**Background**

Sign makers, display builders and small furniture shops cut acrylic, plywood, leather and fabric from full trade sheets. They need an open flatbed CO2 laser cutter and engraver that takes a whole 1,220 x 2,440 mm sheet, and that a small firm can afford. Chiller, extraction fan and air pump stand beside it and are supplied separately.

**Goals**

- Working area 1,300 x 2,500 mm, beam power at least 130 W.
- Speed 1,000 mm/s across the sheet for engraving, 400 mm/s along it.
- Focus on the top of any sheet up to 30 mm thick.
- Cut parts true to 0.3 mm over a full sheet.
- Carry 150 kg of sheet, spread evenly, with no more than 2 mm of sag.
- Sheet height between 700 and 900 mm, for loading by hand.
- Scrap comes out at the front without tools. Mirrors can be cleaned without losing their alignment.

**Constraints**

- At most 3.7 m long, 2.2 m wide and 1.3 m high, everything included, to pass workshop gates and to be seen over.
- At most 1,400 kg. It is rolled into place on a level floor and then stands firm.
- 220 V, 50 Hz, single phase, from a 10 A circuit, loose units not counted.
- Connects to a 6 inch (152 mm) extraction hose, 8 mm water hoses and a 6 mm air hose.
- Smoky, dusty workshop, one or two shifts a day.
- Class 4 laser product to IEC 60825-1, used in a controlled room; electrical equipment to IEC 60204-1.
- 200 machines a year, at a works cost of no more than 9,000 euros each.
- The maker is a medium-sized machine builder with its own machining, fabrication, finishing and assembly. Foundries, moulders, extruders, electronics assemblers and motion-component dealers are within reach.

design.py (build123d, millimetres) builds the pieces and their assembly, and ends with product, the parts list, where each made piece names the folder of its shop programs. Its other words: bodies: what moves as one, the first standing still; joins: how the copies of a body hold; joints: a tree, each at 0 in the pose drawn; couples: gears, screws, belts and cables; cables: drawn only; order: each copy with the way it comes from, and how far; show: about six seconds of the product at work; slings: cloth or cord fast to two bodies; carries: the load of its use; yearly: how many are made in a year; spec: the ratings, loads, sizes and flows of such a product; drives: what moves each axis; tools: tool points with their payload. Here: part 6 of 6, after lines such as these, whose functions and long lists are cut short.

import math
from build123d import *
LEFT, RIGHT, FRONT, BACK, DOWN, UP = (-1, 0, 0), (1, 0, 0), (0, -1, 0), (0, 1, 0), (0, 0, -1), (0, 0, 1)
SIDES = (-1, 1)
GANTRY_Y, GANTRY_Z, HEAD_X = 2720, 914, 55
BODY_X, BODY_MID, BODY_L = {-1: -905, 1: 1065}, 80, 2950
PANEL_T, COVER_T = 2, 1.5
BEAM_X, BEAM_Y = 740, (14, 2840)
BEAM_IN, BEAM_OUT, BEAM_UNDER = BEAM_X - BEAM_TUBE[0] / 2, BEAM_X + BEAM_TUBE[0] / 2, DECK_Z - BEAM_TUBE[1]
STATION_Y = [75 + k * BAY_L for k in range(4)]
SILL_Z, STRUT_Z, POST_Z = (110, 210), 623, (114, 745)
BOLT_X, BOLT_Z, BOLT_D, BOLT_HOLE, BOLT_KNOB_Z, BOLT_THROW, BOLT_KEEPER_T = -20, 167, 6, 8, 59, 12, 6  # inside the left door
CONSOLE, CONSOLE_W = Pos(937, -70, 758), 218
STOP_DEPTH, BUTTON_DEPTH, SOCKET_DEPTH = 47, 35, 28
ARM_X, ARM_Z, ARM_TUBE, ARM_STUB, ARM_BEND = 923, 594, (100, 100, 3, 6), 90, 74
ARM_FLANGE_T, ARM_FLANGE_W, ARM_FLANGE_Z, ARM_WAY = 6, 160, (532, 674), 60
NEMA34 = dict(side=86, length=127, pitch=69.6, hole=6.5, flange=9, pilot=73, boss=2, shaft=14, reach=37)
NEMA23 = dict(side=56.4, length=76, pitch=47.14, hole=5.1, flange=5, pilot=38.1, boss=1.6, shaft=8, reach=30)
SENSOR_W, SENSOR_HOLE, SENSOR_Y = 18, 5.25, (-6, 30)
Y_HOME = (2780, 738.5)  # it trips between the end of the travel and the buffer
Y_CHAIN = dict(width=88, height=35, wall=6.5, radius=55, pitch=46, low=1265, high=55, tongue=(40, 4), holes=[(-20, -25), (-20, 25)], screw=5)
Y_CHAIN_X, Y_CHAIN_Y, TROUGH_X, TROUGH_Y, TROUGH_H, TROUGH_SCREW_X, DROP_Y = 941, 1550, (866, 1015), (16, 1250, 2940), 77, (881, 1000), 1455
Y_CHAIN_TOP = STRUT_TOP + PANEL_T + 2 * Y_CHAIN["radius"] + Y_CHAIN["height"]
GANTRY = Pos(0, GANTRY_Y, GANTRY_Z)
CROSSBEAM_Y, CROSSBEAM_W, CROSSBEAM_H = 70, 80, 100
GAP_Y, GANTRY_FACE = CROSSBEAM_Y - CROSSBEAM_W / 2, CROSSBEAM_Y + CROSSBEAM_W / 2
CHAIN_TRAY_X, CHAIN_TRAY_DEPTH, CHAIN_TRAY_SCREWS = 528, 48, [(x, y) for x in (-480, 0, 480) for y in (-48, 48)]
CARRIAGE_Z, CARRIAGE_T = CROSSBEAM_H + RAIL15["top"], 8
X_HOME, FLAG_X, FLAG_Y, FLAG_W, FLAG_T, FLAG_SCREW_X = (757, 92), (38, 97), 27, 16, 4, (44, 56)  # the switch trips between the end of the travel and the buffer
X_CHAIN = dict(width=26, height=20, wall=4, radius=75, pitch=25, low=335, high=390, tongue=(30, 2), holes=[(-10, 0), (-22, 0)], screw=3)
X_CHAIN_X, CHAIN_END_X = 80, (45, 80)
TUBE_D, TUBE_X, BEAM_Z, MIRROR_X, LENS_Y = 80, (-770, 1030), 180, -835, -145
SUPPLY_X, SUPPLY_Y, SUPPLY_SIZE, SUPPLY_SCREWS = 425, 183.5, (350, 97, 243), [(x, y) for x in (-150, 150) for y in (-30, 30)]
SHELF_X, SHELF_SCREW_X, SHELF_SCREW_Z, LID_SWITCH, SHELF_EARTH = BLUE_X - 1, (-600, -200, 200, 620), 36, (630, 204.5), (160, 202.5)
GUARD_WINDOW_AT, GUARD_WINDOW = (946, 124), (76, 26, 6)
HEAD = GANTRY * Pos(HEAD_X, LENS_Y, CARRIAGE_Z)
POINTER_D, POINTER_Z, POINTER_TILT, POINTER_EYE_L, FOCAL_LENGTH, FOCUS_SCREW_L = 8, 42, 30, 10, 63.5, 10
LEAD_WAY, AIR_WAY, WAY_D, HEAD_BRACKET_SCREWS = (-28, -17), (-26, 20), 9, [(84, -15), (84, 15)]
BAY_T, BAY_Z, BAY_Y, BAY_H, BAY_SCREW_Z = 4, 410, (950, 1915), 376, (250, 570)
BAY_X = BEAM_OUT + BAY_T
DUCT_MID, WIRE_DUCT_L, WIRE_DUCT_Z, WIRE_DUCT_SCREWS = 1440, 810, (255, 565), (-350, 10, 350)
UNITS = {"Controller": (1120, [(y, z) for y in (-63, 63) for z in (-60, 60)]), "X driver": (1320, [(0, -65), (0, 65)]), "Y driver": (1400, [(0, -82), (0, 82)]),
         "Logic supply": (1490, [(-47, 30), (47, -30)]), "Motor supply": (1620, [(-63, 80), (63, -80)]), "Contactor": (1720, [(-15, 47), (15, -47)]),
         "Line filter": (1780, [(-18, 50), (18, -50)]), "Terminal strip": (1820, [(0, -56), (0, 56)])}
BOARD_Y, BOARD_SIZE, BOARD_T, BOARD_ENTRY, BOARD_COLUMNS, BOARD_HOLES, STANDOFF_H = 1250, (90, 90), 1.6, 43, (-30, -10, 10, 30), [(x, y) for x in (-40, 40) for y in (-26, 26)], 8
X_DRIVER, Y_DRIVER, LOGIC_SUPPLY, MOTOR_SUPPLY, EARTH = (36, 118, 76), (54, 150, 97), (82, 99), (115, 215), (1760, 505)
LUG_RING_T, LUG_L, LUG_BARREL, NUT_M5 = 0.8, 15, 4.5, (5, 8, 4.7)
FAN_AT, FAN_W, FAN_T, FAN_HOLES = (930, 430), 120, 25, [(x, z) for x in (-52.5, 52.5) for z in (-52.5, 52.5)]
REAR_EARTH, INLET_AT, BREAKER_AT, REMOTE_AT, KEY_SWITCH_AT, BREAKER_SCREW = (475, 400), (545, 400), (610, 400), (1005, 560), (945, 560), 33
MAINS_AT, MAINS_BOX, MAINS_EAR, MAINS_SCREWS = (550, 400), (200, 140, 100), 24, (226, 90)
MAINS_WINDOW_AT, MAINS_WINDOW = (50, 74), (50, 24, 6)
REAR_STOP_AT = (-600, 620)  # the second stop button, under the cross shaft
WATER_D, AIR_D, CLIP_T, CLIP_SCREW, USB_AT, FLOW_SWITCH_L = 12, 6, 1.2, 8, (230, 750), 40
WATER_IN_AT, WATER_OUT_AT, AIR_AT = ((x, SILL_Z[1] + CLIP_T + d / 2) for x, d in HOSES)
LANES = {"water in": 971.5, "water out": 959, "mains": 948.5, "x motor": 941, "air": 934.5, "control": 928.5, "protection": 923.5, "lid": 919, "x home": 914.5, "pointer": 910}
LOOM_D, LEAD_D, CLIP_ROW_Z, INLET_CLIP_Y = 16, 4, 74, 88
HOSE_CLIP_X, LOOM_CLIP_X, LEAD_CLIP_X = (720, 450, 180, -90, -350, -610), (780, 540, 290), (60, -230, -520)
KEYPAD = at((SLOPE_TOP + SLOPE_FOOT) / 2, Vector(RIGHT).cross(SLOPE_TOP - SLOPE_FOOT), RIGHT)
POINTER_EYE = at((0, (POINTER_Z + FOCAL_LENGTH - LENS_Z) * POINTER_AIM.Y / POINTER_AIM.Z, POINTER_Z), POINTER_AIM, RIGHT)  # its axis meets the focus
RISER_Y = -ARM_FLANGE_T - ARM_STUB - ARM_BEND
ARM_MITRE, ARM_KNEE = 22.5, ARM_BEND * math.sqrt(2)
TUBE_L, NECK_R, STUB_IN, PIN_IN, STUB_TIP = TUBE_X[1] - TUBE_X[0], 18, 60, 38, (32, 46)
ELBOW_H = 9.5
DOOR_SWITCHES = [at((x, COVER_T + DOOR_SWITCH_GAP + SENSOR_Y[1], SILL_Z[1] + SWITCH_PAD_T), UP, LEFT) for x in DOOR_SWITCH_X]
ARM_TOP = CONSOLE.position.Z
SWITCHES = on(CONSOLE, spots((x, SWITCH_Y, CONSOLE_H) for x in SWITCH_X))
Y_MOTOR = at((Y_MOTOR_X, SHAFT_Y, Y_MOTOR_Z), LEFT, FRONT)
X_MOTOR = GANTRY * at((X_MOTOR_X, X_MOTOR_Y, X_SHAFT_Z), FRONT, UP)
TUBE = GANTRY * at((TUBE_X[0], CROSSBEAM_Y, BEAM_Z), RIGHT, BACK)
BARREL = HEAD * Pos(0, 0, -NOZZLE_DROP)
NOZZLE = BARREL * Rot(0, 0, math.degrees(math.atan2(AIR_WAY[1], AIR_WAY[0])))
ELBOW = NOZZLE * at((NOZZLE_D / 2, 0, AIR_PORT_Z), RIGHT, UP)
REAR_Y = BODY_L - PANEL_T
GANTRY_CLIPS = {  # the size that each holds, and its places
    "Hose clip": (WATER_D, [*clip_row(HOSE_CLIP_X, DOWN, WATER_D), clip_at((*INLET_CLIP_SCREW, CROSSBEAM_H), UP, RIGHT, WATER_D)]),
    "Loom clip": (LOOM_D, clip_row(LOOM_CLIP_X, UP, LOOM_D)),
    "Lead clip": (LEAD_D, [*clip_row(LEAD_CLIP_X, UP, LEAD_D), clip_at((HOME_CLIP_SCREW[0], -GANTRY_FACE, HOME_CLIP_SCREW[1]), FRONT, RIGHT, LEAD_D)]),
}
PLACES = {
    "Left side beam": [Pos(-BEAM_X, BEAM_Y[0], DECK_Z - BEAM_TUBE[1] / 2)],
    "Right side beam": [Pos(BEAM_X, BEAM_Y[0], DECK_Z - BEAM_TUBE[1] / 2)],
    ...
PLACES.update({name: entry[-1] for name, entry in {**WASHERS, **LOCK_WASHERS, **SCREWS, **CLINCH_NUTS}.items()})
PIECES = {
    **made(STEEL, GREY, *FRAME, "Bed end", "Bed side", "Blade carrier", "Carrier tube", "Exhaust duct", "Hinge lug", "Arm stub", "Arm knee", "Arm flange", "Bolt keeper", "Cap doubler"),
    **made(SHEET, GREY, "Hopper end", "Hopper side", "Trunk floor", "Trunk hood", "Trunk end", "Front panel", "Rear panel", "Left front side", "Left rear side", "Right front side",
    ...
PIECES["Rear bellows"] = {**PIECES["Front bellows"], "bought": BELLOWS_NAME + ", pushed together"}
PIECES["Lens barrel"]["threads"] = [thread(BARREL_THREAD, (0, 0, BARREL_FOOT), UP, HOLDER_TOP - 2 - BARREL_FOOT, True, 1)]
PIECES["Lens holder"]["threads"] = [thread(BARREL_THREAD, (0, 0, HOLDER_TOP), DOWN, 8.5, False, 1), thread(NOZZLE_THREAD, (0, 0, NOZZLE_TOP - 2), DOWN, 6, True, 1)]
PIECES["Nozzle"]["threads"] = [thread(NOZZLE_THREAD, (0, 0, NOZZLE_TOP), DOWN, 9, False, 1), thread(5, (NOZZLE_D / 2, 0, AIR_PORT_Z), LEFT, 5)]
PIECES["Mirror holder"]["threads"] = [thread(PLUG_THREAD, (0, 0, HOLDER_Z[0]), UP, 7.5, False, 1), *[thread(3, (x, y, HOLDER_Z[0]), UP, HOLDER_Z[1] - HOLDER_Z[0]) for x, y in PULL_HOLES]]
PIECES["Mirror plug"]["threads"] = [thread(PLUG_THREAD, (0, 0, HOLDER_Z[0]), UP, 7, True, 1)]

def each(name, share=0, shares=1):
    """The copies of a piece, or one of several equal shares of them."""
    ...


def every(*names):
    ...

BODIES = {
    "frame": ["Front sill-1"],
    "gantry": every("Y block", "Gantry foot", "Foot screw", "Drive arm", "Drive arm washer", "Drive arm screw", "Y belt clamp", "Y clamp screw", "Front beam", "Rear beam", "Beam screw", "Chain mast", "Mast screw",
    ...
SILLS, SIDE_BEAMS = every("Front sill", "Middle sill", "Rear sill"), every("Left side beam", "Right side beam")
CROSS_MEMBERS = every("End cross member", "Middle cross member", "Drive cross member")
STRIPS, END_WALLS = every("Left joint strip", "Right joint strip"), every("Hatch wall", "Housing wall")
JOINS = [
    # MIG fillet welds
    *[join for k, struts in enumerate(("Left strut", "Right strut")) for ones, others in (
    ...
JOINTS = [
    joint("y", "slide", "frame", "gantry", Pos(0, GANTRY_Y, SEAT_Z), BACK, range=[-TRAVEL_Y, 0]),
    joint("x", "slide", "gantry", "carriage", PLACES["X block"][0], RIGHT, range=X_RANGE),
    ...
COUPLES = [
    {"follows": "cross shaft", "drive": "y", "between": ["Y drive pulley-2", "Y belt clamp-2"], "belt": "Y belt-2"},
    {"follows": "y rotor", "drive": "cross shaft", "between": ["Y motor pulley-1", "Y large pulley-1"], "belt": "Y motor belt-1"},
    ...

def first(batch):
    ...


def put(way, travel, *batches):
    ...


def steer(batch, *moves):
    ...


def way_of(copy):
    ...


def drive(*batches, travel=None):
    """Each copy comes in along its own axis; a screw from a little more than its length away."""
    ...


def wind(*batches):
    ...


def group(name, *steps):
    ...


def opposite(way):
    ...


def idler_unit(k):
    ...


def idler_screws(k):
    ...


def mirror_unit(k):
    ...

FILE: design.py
def half_shaft_unit(k):
    out = (SIDES[k], 0, 0)
    inner, outer = ([f"Pillow block-{n}", f"Pillow insert-{n}"] for n in ((2, 1), (3, 4))[k])
    gear = put(UP, 30, "Key-3") + put(LEFT, 250, "Y large pulley") if k else []
    return group(f"half shaft {k + 1}", first(every("Left half shaft", "Right half shaft")[k]), put(out, 150, outer), gear, put(opposite(out), 200, inner),
                 put(UP, 30, f"Key-{k + 1}"), put(out, 80, f"Y drive pulley-{k + 1}"))


def housing_unit(k):
    shell, strip = every("Left housing", "Right housing")[k], every("Left joint strip", "Right joint strip")[k]
    nuts = drive(each("Front cover nut", k, 2), each("Lid nut", k, 2), travel=10)
    last = put(DOWN, 30, "Housing floor") if k else drive("Mirror hatch nut", travel=10)
    return group(f"housing {k + 1}", first(shell), put((-SIDES[k], 0, 0), 100, strip), nuts, put((SIDES[k], 0, 0), 30, END_WALLS[k]), last)


def stop_units(axis, way_in):
    """Each stop gets its buffer on the bench."""
    steps = []
    for stop, rubber, lock_nut in zip(*(each(f"{axis} {name}") for name in ("stop", "buffer", "buffer nut"))):
        steps += group(stop.lower(), first(stop), drive(rubber, lock_nut)) + put(way_in or way_of(stop), 60, f"@{stop.lower()}")
    return steps + drive(f"{axis} stop screw")


def earth_point(k):
    lower, upper = each("Earth nut", k, 3)
    return drive(f"Earth stud-{k + 1}", f"Earth lock washer-{k + 1}", lower, *each("Earth lug")[2 * k:2 * k + 2], upper)


def cradle_unit(k):
    def own(name):
        return each(name, k, 2)
    return (group(f"cradle {k + 1}", first(own("Tube cradle")), put(UP, 60, f"Liner-{k + 1}"), put(RIGHT, 30, own("Cradle bracket")), drive(own("Cradle washer"), own("Cradle screw")))
            + group(f"cap {k + 1}", first(own("Cradle cap")), put(DOWN, 60, f"Liner-{k + 3}")))


ORDER = [
    # Weldments; hole patterns that span several members are drilled after the last weld, and each is then coated, before anything else is fitted to it
    *first(SILLS), *put(UP, 150, "End tie", "Middle tie"), *put(DOWN, 30, "Foot plate"), *put(UP, 100, "Leg", "Bay leg", SIDE_BEAMS), *put(UP, 200, CROSS_MEMBERS),
    *put(LEFT, 100, "Left strut", each("Post", 0, 2)), *put(RIGHT, 100, "Right strut", each("Post", 1, 2)), *put(UP, 50, "Rail seat"), *put(FRONT, 50, "Left end plate", "Right end plate"), *put(BACK, 50, "Bearing pad"), *put(UP, 50, "Switch pad"),
    *group("trunk", first("Trunk floor"), put(UP, 50, "Trunk hood"), put(BACK, 50, "Trunk end", "Exhaust duct")),
    *[step for k in (0, 1) for step in group(f"hopper {k + 1}", first(each("Hopper end", k, 2)), put(LEFT, 700, each("Hopper side", k, 2)[0]), put(RIGHT, 700, each("Hopper side", k, 2)[1]))],
    *group("bed", first("Bed side"), put(UP, 80, "Bed end", "Blade carrier", "Carrier tube")),
    *group("console floor", first("Console floor"), drive(each("Console nut")[::2]), put(DOWN, 50, "Arm stub-2", "Arm knee"), put(BACK, 150, "Arm stub-1", "Arm flange"), put(UP, 40, "Console trim")),
    *group("console", first("Console shell"), drive(each("Console nut")[1::2]), put(LEFT, 30, "Console cheek-1"), put(RIGHT, 30, "Console cheek-2"), put(DOWN, 50, "@console floor"),
           put(way_of("Keypad-1"), 60, every("Keypad", "Display", "Keys")), drive("Keypad nut", travel=10), put(UP, 80, ["Stop button body-1", "Stop button head-1"], "Push button", "Laser button"),
           drive(each("Switch nut")[:4], travel=50), put(BACK, 30, "Console back"), drive("Console screw")),
    *housing_unit(0), *housing_unit(1),

    # Base
    *drive("Foot nut"), *put(DOWN, 150, "Levelling foot"), *put(DOWN, 50, every("Castor fork", "Castor yoke", "Castor wheel")), *drive("Castor screw", travel=35),
    *put(FRONT, 3100, "@trunk"), *drive("Trunk screw"), *put(UP, 400, "@hopper 1", "@hopper 2"), *drive("Hopper screw"),
    *group("tray", first("Debris tray"), drive("Tray handle", "Handle screw")), *put(FRONT, 2300, "@tray"),
    *group("electrics", first("Electrical plate"), put(RIGHT, 50, list(every(*UNITS)), "Wire duct"), drive("Unit screw", "Standoff"), put(RIGHT, 50, "Interlock board"), drive("Board screw"), earth_point(0)),
    *steer("@electrics", (20, 0, 0), (0, 2000, 0)), *drive("Plate screw"), *put(UP, 30, "Water clip", "Air clip"), *drive("Clip screw"),
    *drive("Bed leveller"), *put(UP, 100, "@bed"), *drive("Bed screw", travel=130),

    # Y axis
    *put(UP, 50, "Y rail"), *drive("Y rail screw", travel=40), *put(BACK, 300, ["Y block-1", "Y block-3"], ["Y block-2", "Y block-4"]), *stop_units("Y", None),
    *group("y motor", first("Y motor bracket"), put(RIGHT, 60, every("Y motor", "Y motor shaft")), drive("Y motor screw", travel=140), put(LEFT, 50, "Y motor pulley"), drive("Y motor grub screw")),
    *put(BACK, 150, "@y motor"), *drive("Y bracket washer", "Y bracket screw"),
    *half_shaft_unit(0), *half_shaft_unit(1),
    *group("cross shaft", first("@half shaft 2"), put(LEFT, 60, "Coupling", "@half shaft 1"), drive("Y grub screw", "Insert grub screw")),
    *put(BACK, 150, "@cross shaft"), *drive("Pillow washer", "Pillow screw"),
    *idler_unit(0), *idler_unit(1), *idler_screws(0), *idler_screws(1), *wind("Y motor belt", "Y belt"),

    # Gantry
    *put(UP, 250, "Drive arm", "Gantry foot"), *drive("Foot screw", "Drive arm washer", "Drive arm screw", travel=50),
    *[step for k, s in enumerate(SIDES) for step in steer(f"Y belt clamp-{k + 1}", (0, 0, -10), (0, -200, 0), (s * 300, 0, 0))], *drive("Y clamp screw", travel=120),
    *steer("Y home switch", (10, 0, 0), (0, 70, 0), (0, 0, 50), (0, 200, 0)), *drive("Y home screw"),
    *put(BACK, 3000, "Front trough", "Chain trough"), *drive("Trough screw", "Trough trim"), *put(UP, 250, every("Y chain", "Y chain end")), *drive("Y chain screw", "Y chain nut"),
    *put(UP, 150, every("Front beam", "Rear beam")), *drive("Beam screw", travel=110),
    *put(FRONT, 400, "Chain mast"), *drive("Mast screw", "Y chain end screw"),
    *group("chain tray", first("Chain tray"), drive("X chain nut")), *put(FRONT, 3000, "@chain tray"), *drive("Chain tray screw"),

    # X axis and head
    *put(UP, 50, "X rail"), *drive("X rail screw", travel=40), *put(RIGHT, 1100, "X block"), *stop_units("X", UP), *put(UP, 250, every("X chain", "X chain end")), *drive("X chain screw"),
    *group("x shaft", first("X bearing block"), put(BACK, 50, ["X shaft inner ring-2", "X shaft outer ring-2"], "Bearing spacer", ["X shaft inner ring-1", "X shaft outer ring-1"]), drive("Keeper screw"),
           put(BACK, 80, "X shaft", "X drive pulley"), put(FRONT, 60, "Shaft spacer", "X large pulley"), drive("X grub screw")),
    *put(UP, 150, "@x shaft"), *drive("Bearing block screw"),
    *group("x motor", first("X motor bracket"), put(BACK, 60, every("X motor", "X motor shaft")), drive("X motor screw", travel=90), put(FRONT, 50, "X motor pulley"), drive("X motor grub screw")),
    *put(UP, 150, "@x motor"), *drive("X bracket washer", "X bracket screw"), *idler_unit(2), *idler_screws(2), *put(FRONT, 50, "X home switch"), *drive("X home screw"),
    *mirror_unit(0), *mirror_unit(1), *mirror_unit(2),
    *group("barrel", first("Lens holder"), put(UP, 40, "Lens", "O-ring", "Lens barrel"), put(DOWN, 40, "Nozzle"), put(DOWN, 60, "Pointer clamp"), drive("Pinch screw", "Air elbow", "Pointer", "Pointer grub screw")),
    *group("head", first("Carriage plate"), put(DOWN, 30, "Focus sleeve", "Home flag"), drive("Sleeve screw", "Flag screw"), put(DOWN, 100, "@barrel"), drive("Stop screw", "Focus thumb screw")),
    *put(UP, 350, "@head"), *drive("Carriage screw", "X chain end screw"), *wind("X motor belt", "X belt"), *steer("X belt clamp", (0, 0, 10), (0, 0, 0.5), (-120, 0, 0), (0, -200, 0)), *drive("X clamp screw"),
    *put(UP, 150, "@mirror 3"), *drive("Head bracket screw"),

    # Beam source
    *put(UP, 150, "Optics plate"), *drive("Optics plate screw"), *put(UP, 150, ["@mirror 1", "@mirror 2"]), *drive("Stand washer", "Stand screw", travel=15),
    *cradle_unit(0), *cradle_unit(1), *put(UP, 150, ["@cradle 1", "@cradle 2"]), *drive("Cradle foot washer", "Cradle foot screw"),
    *group("guard", first("Anode guard"), drive("Guard trim")), *put(UP, 150, "@guard"), *drive("Guard screw", *GANTRY_CLIPS, "Gantry clip screw"),
    *put(UP, 150, every("Laser tube", "Tube optic"), ["@cap 1", "@cap 2"]), *drive("Cradle cap screw", "Anode cap"), *put(RIGHT, 30, "Anode boot"),
    *group("shelf", first("Supply shelf"), drive("Lid switch nut"), earth_point(2)), *put(BACK, 200, "@shelf"), *drive("Shelf screw"), *put(UP, 300, "Laser supply", "Lid switch"), *drive("Supply screw", "Lid switch screw"),

    # Panels and covers
    *group("right door", first("Right door"), put(FRONT, 50, every("Latch body", "Latch handle")), drive("Latch screw"), put(BACK, 30, "Latch cam"), drive("Cam washer", "Cam screw")),
    *group("front", first("Front panel"), put(BACK, 50, "Hinge lug", "Bolt keeper"), drive(each("Corner nut", 0, 4), each("Corner nut", 2, 4)), put(FRONT, 50, "Label", "@right door", "Left door", "Door washer"),
           drive("Hinge screw"), steer(every("Bolt guide", "Door bolt"), (0, 0, BOLT_THROW), (0, 40, 0))),
    *group("mains box", first("Mains box"), drive("Mains box nut"), put(DOWN, 30, "Mains box trim")),
    *group("rear", first("Rear panel"), drive("Cap doubler", each("Corner nut", 1, 4), each("Corner nut", 3, 4), "Rear cover nut"), put(FRONT, 300, "Fan", "Breaker", "Water inlet", "Flow switch", "Air inlet"),
           put(BACK, 50, "Mains inlet", "Remote socket", "Key switch", ["Stop button body-2", "Stop button head-2"]), drive("Fan screw", "Fan nut", "Breaker screw"), drive("Inlet nut", "Panel nut", "Switch nut-6", "Switch nut-7", travel=50), earth_point(1),
           put(FRONT, 120, "@mains box"), drive("Mains box washer", "Mains box screw")),
    *group("right side", first("Right front side"), put(RIGHT, 50, "USB socket"), drive("Switch nut-5", travel=40)),
    *put(FRONT, 50, "Magnetic catch"), *drive("Catch screw"), *put(UP, 50, "Door switch"), *drive("Door switch screw"), *put(FRONT, 100, "@front"), *put(BACK, 350, "@rear"), *drive("Deck screw", "Rear cover", "Rear cover screw"),
    *put(UP, 450, "Front bellows"), *put(BACK, 250, "Rear bellows"), *drive("Bellows tab screw"),
    *put(FRONT, 200, "Front cap"), *put(BACK, 200, "Rear cap"), *drive("End cap screw", "Bellows screw"), *put(FRONT, 100, "@console"),
    *steer(each("Arm screw")[:3], (0, -30, 0), (300, 0, 0)), *drive(each("Arm screw")[3:]),
    *put(LEFT, 150, "Left front side", "Left rear side"), *put(RIGHT, 150, "@right side", "Right rear side"),
    *drive("Side panel washer", "Side panel screw", "Corner screw", "Side cover", "Side cover washer", "Side cover screw"),
    *put(LEFT, 300, "@housing 1"), *put(RIGHT, 450, "@housing 2"), *drive("Housing washer", "Housing screw", "Mirror hatch", "Mirror hatch washer", "Mirror hatch screw"),
    *put(FRONT, 150, "Front cover"), *put(UP, 300, "Tube lid"), *drive("Front cover washer", "Front cover screw", "Lid washer", "Lid screw"),
    *steer("Blade", (0, 0, 25), (0, -2800, 0)),
]


# Cables and hoses

ORIGINS = {"frame": Vector(), "gantry": GANTRY.position, "carriage": HEAD.position, "barrel": HEAD.position}
_ = None


def cable(d, finish, *way):
    """A way is a list of corners, each with a radius of its own or of four diameters; _ keeps a coordinate, and a body's name says which body the next corners count from and move with."""
    body, corners = "frame", []
    for item in way:
        if isinstance(item, str):
            body = item
        else:
            point = [list(corners[-1][1])[k] if v is _ else v + list(ORIGINS[body])[k] for k, v in enumerate(list(item)[:3])]
            corners.append((body, Vector(point), item[3] if len(list(item)) > 3 else 4 * d))
    runs = [b[1] - a[1] for a, b in zip(corners, corners[1:])]
    through = []
    for k, (body, point, radius) in enumerate(corners):
        before, after = runs[max(k - 1, 0)], runs[min(k, len(runs) - 1)]
        room = min(before.length / (2 if k > 1 else 1), after.length / (2 if k < len(runs) - 1 else 1))
        reach = min(radius * math.tan(math.radians(before.get_angle(after)) / 2), room)
        for run, step in ((before, -reach), (after, reach)):
            place = point + run.normalized() * step
            if not through or (place - Vector(through[-1][1])).length > 0.5:
                through.append([body, [round(v, 2) for v in place], [round(v, 4) for v in run.normalized()]])
    return {"d": d, "finish": finish, "through": through}


def terminal(unit_name, along, up, out):
    return BAY_X + out, {**UNITS, "Board": (BOARD_Y,)}[unit_name][0] + along, BAY_Z + up


def board_terminal(column, row):
    return terminal("Board", BOARD_COLUMNS[column], row * BOARD_ENTRY, STANDOFF_H + 5)


def ducted(start, lane):
    """From a terminal into its lane in the nearer wire duct."""
    side = 1 if start[2] > BAY_Z else -1
    x, z = BAY_X + 12 + 8 * (lane % 4), WIRE_DUCT_Z[side > 0] + side * 7 * (lane // 4)
    return [start, *([(start[0], start[1], z)] if start[0] > BAY_X + 45 else []), (x, start[1], z)]


def link(start, end, lane):
    return ducted(start, lane) + ducted(end, lane)[::-1]


Y_RUN_Z, X_RUN_Z, RISER_GAP_Y = Y_CHAIN_TOP - 2 * Y_CHAIN["radius"] - Y_CHAIN["height"] / 2, PANEL_T - CHAIN_TRAY_DEPTH + X_CHAIN["height"] / 2, -20
LOOM = {"mains": (160, 0, 3.8), "control": (148, 5, -2), "protection": (140, 0, -5.5), "lid": (132, -5, -2)}  # where each lead turns behind the beam, and its place in the clips


def y_chain(lane):
    """Up through the trough, round the chain's loop and out of its moving end."""
    x, radius = LANES[lane], Y_CHAIN["radius"]
    y, loop = DROP_Y - 15 + (x - LANES["pointer"]) / 2, Y_CHAIN_Y + Y_CHAIN["low"] + radius - GANTRY_Y
    return [(_, y, _), (x, _, _), (_, _, Y_RUN_Z), (_, Y_CHAIN_Y, _), "gantry", (_, loop, _, radius), (_, _, Y_RUN_Z + 2 * radius - GANTRY_Z, radius)]


def hose_in(lane):
    """Through its clips on the sills, below all electrics, and up into the chain."""
    return [(_, STATION_Y[2] - 80, _), (LANES[lane], DROP_Y + 150, _), y_chain(lane)[0], *y_chain(lane)[2:]]


def clipped(name, k):
    """The middle of what a clip on the gantry holds."""
    d, clips = GANTRY_CLIPS[name]
    return (clips[k] * Pos(0, 0, d / 2 + CLIP_T)).position - GANTRY.position


def over_beam(turn):
    """Up between the beams, and back through the guard's window."""
    return [(_, RISER_GAP_Y, _), (_, _, GUARD_WINDOW_AT[1]), (_, turn, _)]


def in_loom(lane):
    turn, y, z = LOOM[lane]
    return [*y_chain(lane), *over_beam(turn), (LANES["pointer"] - 25, _, _), clipped("Loom clip", 0) + (22, y, z)]


def to_laser_supply(lane, z):
    face = SUPPLY_X - SUPPLY_SIZE[0] / 2 - 12
    return [*in_loom(lane), (face - 50, _, _), (_, SUPPLY_Y + 19, z), (face, _, _)]


def to_head(lane, side, z):
    """Along the gap between the beams, round the small chain's loop and over the carriage's tail."""
    radius, y = X_CHAIN["radius"], 4 * side
    loop = X_CHAIN_X - X_CHAIN["low"] - radius - HEAD_X
    return [*y_chain(lane), (_, y, _), (_, _, 12), (CHAIN_TRAY_X + 100, _, _), (CHAIN_TRAY_X, _, X_RUN_Z), (X_CHAIN_X, _, _), "carriage", (loop, _, _, radius),
            (_, _, X_RUN_Z + 2 * radius - CARRIAGE_Z, radius), (CHAIN_END_X[1] + 28, _, _), (_, _, z)]


def to_console(start, lane, across, end):
    """Along the duct, through the arm and up to a terminal in the console."""
    up = -4 - 10 * (lane % 2)
    shift = up * math.tan(math.radians(ARM_MITRE))
    return [*ducted(start, lane), (_, BAY_Y[0] - 50, _), (ARM_X + across, 250, ARM_Z + up), (_, shift - ARM_FLANGE_T - ARM_STUB, _), (_, RISER_Y + up, ARM_TOP - ARM_STUB + shift), (_, _, ARM_TOP + 25), *end]


def switch_terminal(k, side):
    top = SWITCHES[k].position + (4 * side, 0, -(BUTTON_DEPTH if k else STOP_DEPTH))
    return [top - (0, 0, 40), top]


def to_rear(start, lane, x, z, y):
    return [*ducted(start, lane), (_, STATION_Y[3] - 400, _), (x, STATION_Y[3] - 100, z), (_, y, _)]


# Where leads from the rear stop button and from the door switches join the lanes of the lower wire duct
REAR_START, FRONT_START = ((BEAM_OUT, y, SILL_Z[1]) for y in (STATION_Y[3] - 400, BAY_Y[0] - 50))
LEFT_DOOR_LEAD, RIGHT_DOOR_LEAD = ((switch * Pos(0, SENSOR_Y[0], SENSOR_W / 2)).position for switch in DOOR_SWITCHES)


def from_rear_stop(side):
    """Down to the rear sill, along it under the exhaust duct, and round the rear leg."""
    (x, z), step = REAR_STOP_AT, 5 * side
    return [(x + 4 * side, BODY_L - STOP_DEPTH, z), (_, STATION_Y[3] + 30 + step, _), (_, _, SILL_Z[1] + LEAD_D), (BEAM_IN - 50 - step, _, _),
            (_, BEAM_Y[1] + 23 + step, _), (BEAM_OUT + 60 + step, _, _), (_, STATION_Y[3] - 100, _)]


def to_mains_box(start, lane, across, low):
    """Behind the rear leg, and up through the window in the box's floor."""
    return [*to_rear(start, lane, BEAM_OUT + 60 + across, low, REAR_Y - MAINS_WINDOW_AT[1]), (MAINS_AT[0] + MAINS_WINDOW_AT[0] + across, _, _)]


def lead_end(motor, size):
    return (motor * Pos(0, -size["side"] / 2 - 8, 12 - size["length"])).position


def stub_end(z):
    return (TUBE * Pos(STUB_TIP[0], STUB_TIP[1], z)).position - GANTRY.position


Y_LEAD, X_LEAD = lead_end(Y_MOTOR, NEMA34), lead_end(X_MOTOR, NEMA23) - GANTRY.position
SOCKET_Y, BREAKER_Y, BARB_Y = BODY_L - SOCKET_DEPTH, REAR_Y - 50, REAR_Y - 26
LUG_ENDS = [(lug * Pos(LUG_L, 0, LUG_BARREL / 2)).position for lug in PLACES["Earth lug"]]
SHELF_LUG, RETURN_CLIP, HOME_CLIP = LUG_ENDS[4] - GANTRY.position, clipped("Lead clip", 0), clipped("Lead clip", -1)
POWER, SIGNAL, EARTH_WIRE, HOSE = "black rubber", "grey rubber", "#9ab820 rubber", "#e4e8ea plastic"

# Rails and what hangs on them:
#   220 V, 6 A: inlet, 10 A breaker, line filter, terminal strip. The strip feeds the logic supply and the contactor; the contactor feeds the motor supply and the laser supply (4.1 A).
#   Earth: inlet to the stud on the rear panel, to the stud on the plate, and on to the strip; each mains cable carries its own earth core from there, the laser supply's on to the stud on the gantry.
#   24 V, 2.2 A, logic supply: fan (0.13 A), and the two stop buttons, in series, with all that hangs behind them.
#   24 V held, behind the stop buttons and the power button: contactor coil (0.2 A), controller with keypad, home switches and pointer (0.6 A), interlock board (0.06 A), laser button's ring (0.02 A).
#   48 V, 7.3 A, motor supply: X driver to the X motor (5.8 A a phase, 1.5 mm2), Y driver to the Y motor (5.2 A a phase, 1.5 mm2); step and direction come from the controller.
#   40 kV to strike, then 28 kV and 30 mA, laser supply: tube. The controller gives enable and power; a relay on the board closes the protection loop.
#   Stop: the contactor's third pole bridges the power button, over the two cores of that button's cable. Either stop button drops the held 24 V, and so both drives, the beam and the controller
#   with its job; letting it out starts nothing. After the power button the controller starts anew and homes, and the beam waits for the reset button. There are no brakes and no encoders.
#   Board inputs, in series: remote socket with the key switch, laser button, lid switch, both door switches, flow switch. When one opens, the board's relays drop: the beam goes out, and the controller's door input pauses the job.
#   They stay out until the third button resets them; the keypad starts and resumes the job. The ring lies between the laser button's output and 0 V, and warns whenever the beam can fire.
CABLES = [
    cable(7, POWER, (INLET_AT[0], SOCKET_Y, INLET_AT[1]), (_, BREAKER_Y - 40, _), (BREAKER_AT[0], _, BREAKER_AT[1] + 25), (_, BREAKER_Y, _)),
    cable(7, POWER, *to_mains_box(terminal("Line filter", 0, -52, 14), 13, 10, 285), (_, _, BREAKER_AT[1] - 25), (_, BREAKER_Y, _)),
    cable(6, POWER, terminal("Line filter", 0, 52, 14), (_, _, BAY_Z + 80), (_, UNITS["Terminal strip"][0], _), terminal("Terminal strip", 0, 50, 14)),
    cable(6, POWER, *link(terminal("Terminal strip", 0, -50, 12), terminal("Logic supply", 30, -LOGIC_SUPPLY[1] / 2, 12), 0)),
    cable(6, POWER, *link(terminal("Terminal strip", 0, 50, 21), terminal("Contactor", 0, 40, 36), 11)),
    cable(6, POWER, *link(terminal("Contactor", 0, -40, 36), terminal("Motor supply", 40, -MOTOR_SUPPLY[1] / 2, 16), 1)),
    cable(8, POWER, terminal("Contactor", 14, -32, 55), (LANES["mains"] - 70, _, _), *to_laser_supply("mains", 134)),
    cable(3.5, EARTH_WIRE, LUG_ENDS[2], (INLET_AT[0] - 40, _, _), (_, SOCKET_Y - 25, _), (INLET_AT[0] - 8, _, _), (_, SOCKET_Y, _)),
    cable(3.5, EARTH_WIRE, *to_mains_box(list(LUG_ENDS[0]), 9, -10, 305), (_, _, MAINS_AT[1] - 50), (LUG_ENDS[3].X, LUG_ENDS[3].Y, _), LUG_ENDS[3]),
    cable(3.5, EARTH_WIRE, "gantry", SHELF_LUG, (SHELF_LUG.X + 30, _, _), (_, _, 96), (SUPPLY_X - SUPPLY_SIZE[0] / 2 - 12, _, _)),
    cable(3.5, EARTH_WIRE, LUG_ENDS[1], (_, UNITS["Terminal strip"][0] + 6, _), terminal("Terminal strip", 6, 50, 6)),
    cable(6, POWER, *link(terminal("Motor supply", -20, -MOTOR_SUPPLY[1] / 2, 16), terminal("Y driver", 0, 9 - Y_DRIVER[1] / 2, Y_DRIVER[2] + 6), 2)),
    cable(5, POWER, *link(terminal("Motor supply", -40, -MOTOR_SUPPLY[1] / 2, 16), terminal("X driver", 0, 9 - X_DRIVER[1] / 2, X_DRIVER[2] + 6), 3)),
    cable(8, POWER, terminal("Y driver", -4, -40, Y_DRIVER[2] + 12), (945, _, _), (_, _, WIRE_DUCT_Z[0]), (_, BEAM_Y[1] + 30, _), (Y_LEAD.X, Y_LEAD.Y, _), Y_LEAD),
    cable(6, POWER, terminal("X driver", -4, -30, X_DRIVER[2] + 12), (LANES["x motor"], _, _), y_chain("x motor")[0], *y_chain("x motor")[2:], (_, 0, _), (_, _, 10), (X_LEAD.X + 76, _, 70),
          (_, _, X_LEAD.Z), X_LEAD + (36, 0, 0), X_LEAD),
    cable(5, POWER, *link(terminal("Contactor", 20, -40, 10), terminal("Controller", 40, -85, 13), 4)),
    cable(4, POWER, *link(terminal("Contactor", 20, -40, 19), board_terminal(3, -1), 5)),
    cable(4, POWER, *to_rear(terminal("Logic supply", 10, -LOGIC_SUPPLY[1] / 2, 14), 6, FAN_AT[0] - 30, FAN_AT[1] - 56, REAR_Y - FAN_T)),
    cable(4, "red rubber", *from_rear_stop(-1), *link(REAR_START, terminal("Logic supply", -10, -LOGIC_SUPPLY[1] / 2, 14), -2)[1:]),
    cable(4, "red rubber", *from_rear_stop(1), *to_console(REAR_START, 7, -15, switch_terminal(0, -1))[1:]),
    cable(4, "red rubber", *switch_terminal(0, 1)[::-1], switch_terminal(1, -1)[0] - (0, 0, BUTTON_DEPTH - 23), switch_terminal(1, -1)[1]),
    cable(4, "red rubber", *to_console(terminal("Contactor", -20, -40, 20), 8, -8, switch_terminal(1, 1))),
    cable(4, POWER, *link(terminal("Contactor", -20, -40, 11), terminal("Logic supply", 10, -LOGIC_SUPPLY[1] / 2, 19), -1)),
    cable(4, SIGNAL, *to_console(board_terminal(1, -1), 9, 8, switch_terminal(2, -1))),
    cable(4, POWER, *to_console(terminal("Logic supply", 10, -LOGIC_SUPPLY[1] / 2, 9), 15, 15, switch_terminal(2, 1))),
    cable(4, SIGNAL, *to_console(board_terminal(0, -1), 10, 15, switch_terminal(3, 0))),
    cable(6, SIGNAL, *to_console(terminal("Controller", -20, -85, 13), 11, 0, [(CONSOLE * KEYPAD * Pos(0, 0, z)).position for z in (-55, -20)])),
    cable(5, SIGNAL, *ducted(terminal("Controller", -40, -85, 13), 12), (_, BAY_Y[0] - 150, _), (TROUGH_X[1] - 40, USB_AT[0] + 300, STRUT_Z - 40), (TROUGH_X[1] + 25, USB_AT[0] + 200, _),
          (_, USB_AT[0] + 100, USB_AT[1] + 45), (TROUGH_X[1] - 8, USB_AT[0], _), (_, _, USB_AT[1]), (BODY_X[1] - SOCKET_DEPTH, _, _)),
    cable(4, SIGNAL, *link(terminal("Controller", 40, 85, 13), terminal("X driver", 0, X_DRIVER[1] / 2 - 9, X_DRIVER[2] + 6), 0)),
    cable(4, SIGNAL, *link(terminal("Controller", 20, 85, 13), terminal("Y driver", 0, Y_DRIVER[1] / 2 - 9, Y_DRIVER[2] + 6), 1)),
    cable(4, SIGNAL, *ducted(terminal("Controller", -40, 85, 13), 4), (_, STATION_Y[3] - 100, _), (BEAM_OUT + SENSOR_W / 2, BEAM_Y[1] - 15, _), (_, _, Y_HOME[1] + 40), (_, Y_HOME[0], _), (_, _, Y_HOME[1] - SENSOR_Y[0])),

    cable(4, SIGNAL, *ducted(terminal("Controller", 0, 85, 10), 2), *y_chain("x home"), (_, -50, _), (_, _, -40), (HOME_CLIP.X, HOME_CLIP.Y, _), (_, _, 60), (HOME_CLIP.X - 60, -GANTRY_FACE - SENSOR_W / 2, _),
          (X_HOME[0], _, _), (_, _, X_HOME[1] + SENSOR_Y[0])),
    cable(5, SIGNAL, *ducted(terminal("Controller", -20, 85, 13), 3), *to_laser_supply("control", 113)),
    cable(4, SIGNAL, *ducted(board_terminal(2, 1), 6), *to_laser_supply("protection", 105)),
    cable(4, SIGNAL, *link(board_terminal(0, 1), terminal("Controller", 20, 85, 18), 8)),
    cable(4, SIGNAL, *ducted(board_terminal(1, 1), 5), *in_loom("lid"), (LOOM_CLIP_X[0] - 30, _, _), (SHELF_X, 150, PANEL_T + SENSOR_W / 2), (LID_SWITCH[0], _, _), (_, LID_SWITCH[1] + SENSOR_Y[0], _)),
    cable(4, SIGNAL, *to_rear(board_terminal(3, 1), 7, WATER_OUT_AT[0], WATER_OUT_AT[1] + 70, REAR_Y - 26), (_, _, WATER_OUT_AT[1] + 13)),
    cable(4, SIGNAL, *to_rear(board_terminal(2, -1), 14, *REMOTE_AT, SOCKET_Y)),
    cable(4, SIGNAL, RIGHT_DOOR_LEAD, (_, 170, _), (BEAM_OUT + 40, _, _), *link(FRONT_START, terminal("Board", BOARD_COLUMNS[2] + 3, -BOARD_ENTRY, STANDOFF_H + 5), -3)[1:]),
    cable(4, SIGNAL, LEFT_DOOR_LEAD, (_, 190, _), (_, _, SILL_Z[1] - 25), (BEAM_IN - 60, _, _), (_, _, RIGHT_DOOR_LEAD.Z), (BEAM_OUT + 32, _, _),
          *link(FRONT_START, terminal("Board", BOARD_COLUMNS[1] + 3, -BOARD_ENTRY, STANDOFF_H + 5), -4)[1:]),
    cable(4, SIGNAL, (REMOTE_AT[0] - LEAD_D, SOCKET_Y, REMOTE_AT[1]), (_, SOCKET_Y - 40, _), (KEY_SWITCH_AT[0], _, _), (_, BODY_L - BUTTON_DEPTH, _)),
    cable(4, SIGNAL, *ducted(terminal("Controller", 0, 85, 17), 9), *to_head("pointer", -1, 38), (LEAD_WAY[0], _, _), (_, LEAD_WAY[1], _), (_, _, -25), (-55, -40, -80), "barrel",
          *[(BARREL * POINTER_EYE * Pos(0, 0, z)).position - HEAD.position for z in (40, POINTER_EYE_L / 2 + 6)]),
    cable(8, "red rubber", "gantry", (SUPPLY_X + SUPPLY_SIZE[0] / 2 + 10, SUPPLY_Y + 20, BEAM_Z), (TUBE_X[1] - PIN_IN, _, _), (_, CROSSBEAM_Y + NECK_R + 26, _)),
    cable(LEAD_D, POWER, "gantry", (SUPPLY_X - SUPPLY_SIZE[0] / 2 - 6, SUPPLY_Y - 38, BEAM_Z), (RETURN_CLIP.X + 90, _, _), (_, _, RETURN_CLIP.Z), RETURN_CLIP + (30, 0, 0), (TUBE_X[0] + 110, _, _),
          (TUBE_X[0] + PIN_IN, SUPPLY_Y - 38, _), (_, _, BEAM_Z), (_, CROSSBEAM_Y + NECK_R + 14, _)),
    cable(WATER_D, HOSE, (WATER_IN_AT[0], BARB_Y, WATER_IN_AT[1]), *hose_in("water in"), (_, RISER_GAP_Y, _), (_, _, GUARD_WINDOW_AT[1] + 8), clipped("Hose clip", -1) - (0, 12, 0), (_, 175, _),
          (_, _, stub_end(TUBE_L - STUB_IN).Z), stub_end(TUBE_L - STUB_IN)),
    cable(WATER_D, HOSE, (WATER_OUT_AT[0], BARB_Y - FLOW_SWITCH_L, WATER_OUT_AT[1]), *hose_in("water out"), *over_beam(185), (LANES["water out"] - 100, _, _), clipped("Hose clip", 0) + (25, 0, 0),
          (stub_end(STUB_IN).X, _, _), (_, 215, _), (_, _, stub_end(STUB_IN).Z), stub_end(STUB_IN)),
    cable(AIR_D, "#2878d0 plastic", (AIR_AT[0], BARB_Y, AIR_AT[1]), *hose_in("air")[:3], *to_head("air", 1, 30)[2:], (AIR_WAY[0], _, _), (_, AIR_WAY[1], _), (_, _, -20), (-62, 22, -70), "barrel",
          (ELBOW * Pos(70, 0, ELBOW_H)).position - HEAD.position, (ELBOW * Pos(20, 0, ELBOW_H)).position - HEAD.position),
]

SHOW = [({"focus": -10}, 0.4), ({"y": -2100, "x": -560}, 1.6), ({"x": 450}, 0.8), ({"y": -1300}, 0.8), ({"x": -560}, 0.8), ({"y": -2100}, 0.8), ({"y": 0, "x": 0, "focus": 0}, 1.6)]

product = {
    "name": "Flatbed CO2 laser cutter",
    "yearly": 200,
    "pieces": PIECES,
    "bodies": BODIES,
    "joins": JOINS,
    "joints": JOINTS,
    "couples": COUPLES,
    "slings": [[copy, "frame", "gantry"] for copy in every("Front bellows", "Rear bellows")],
    # Y: 6.8 N m x 3 on a pitch radius of 19.1; X: 1.5 N m x 3 on 23.9. A stepper at speed gives a half to a third of that.
    "drives": [{"joint": "y", "by": ["Y motor-1", "Y motor shaft-1"], "rated": 530, "peak": 1060, "speed": 400, "brake": False},
               {"joint": "x", "by": ["X motor-1", "X motor shaft-1"], "rated": 62, "peak": 185, "speed": 1000, "brake": False}],
    "tools": [{"on": "Nozzle-1", "at": list(NOZZLE.position), "payload_kg": 0}],
    "carries": [{"on": each("Blade"), "newtons": 1500}],
    "cables": CABLES,
    "order": ORDER,
    "show": [{"move": move, "seconds": seconds} for move, seconds in SHOW],
    "spec": {"grams": 1200000, "volts": 220, "watts": 1200, "flows": [
        {"of": "air", "bar": 1, "in": list((ELBOW * Pos(18, 0, ELBOW_H)).position), "out": list((NOZZLE * Pos(0, 0, 1)).position), "bore": 2},
        {"of": "water", "bar": 0.5, "bore": 4, **{mouth: list((TUBE * Pos(STUB_TIP[0] - 2, STUB_TIP[1], z)).position) for mouth, z in (("in", TUBE_L - STUB_IN), ("out", STUB_IN))}}]},
}
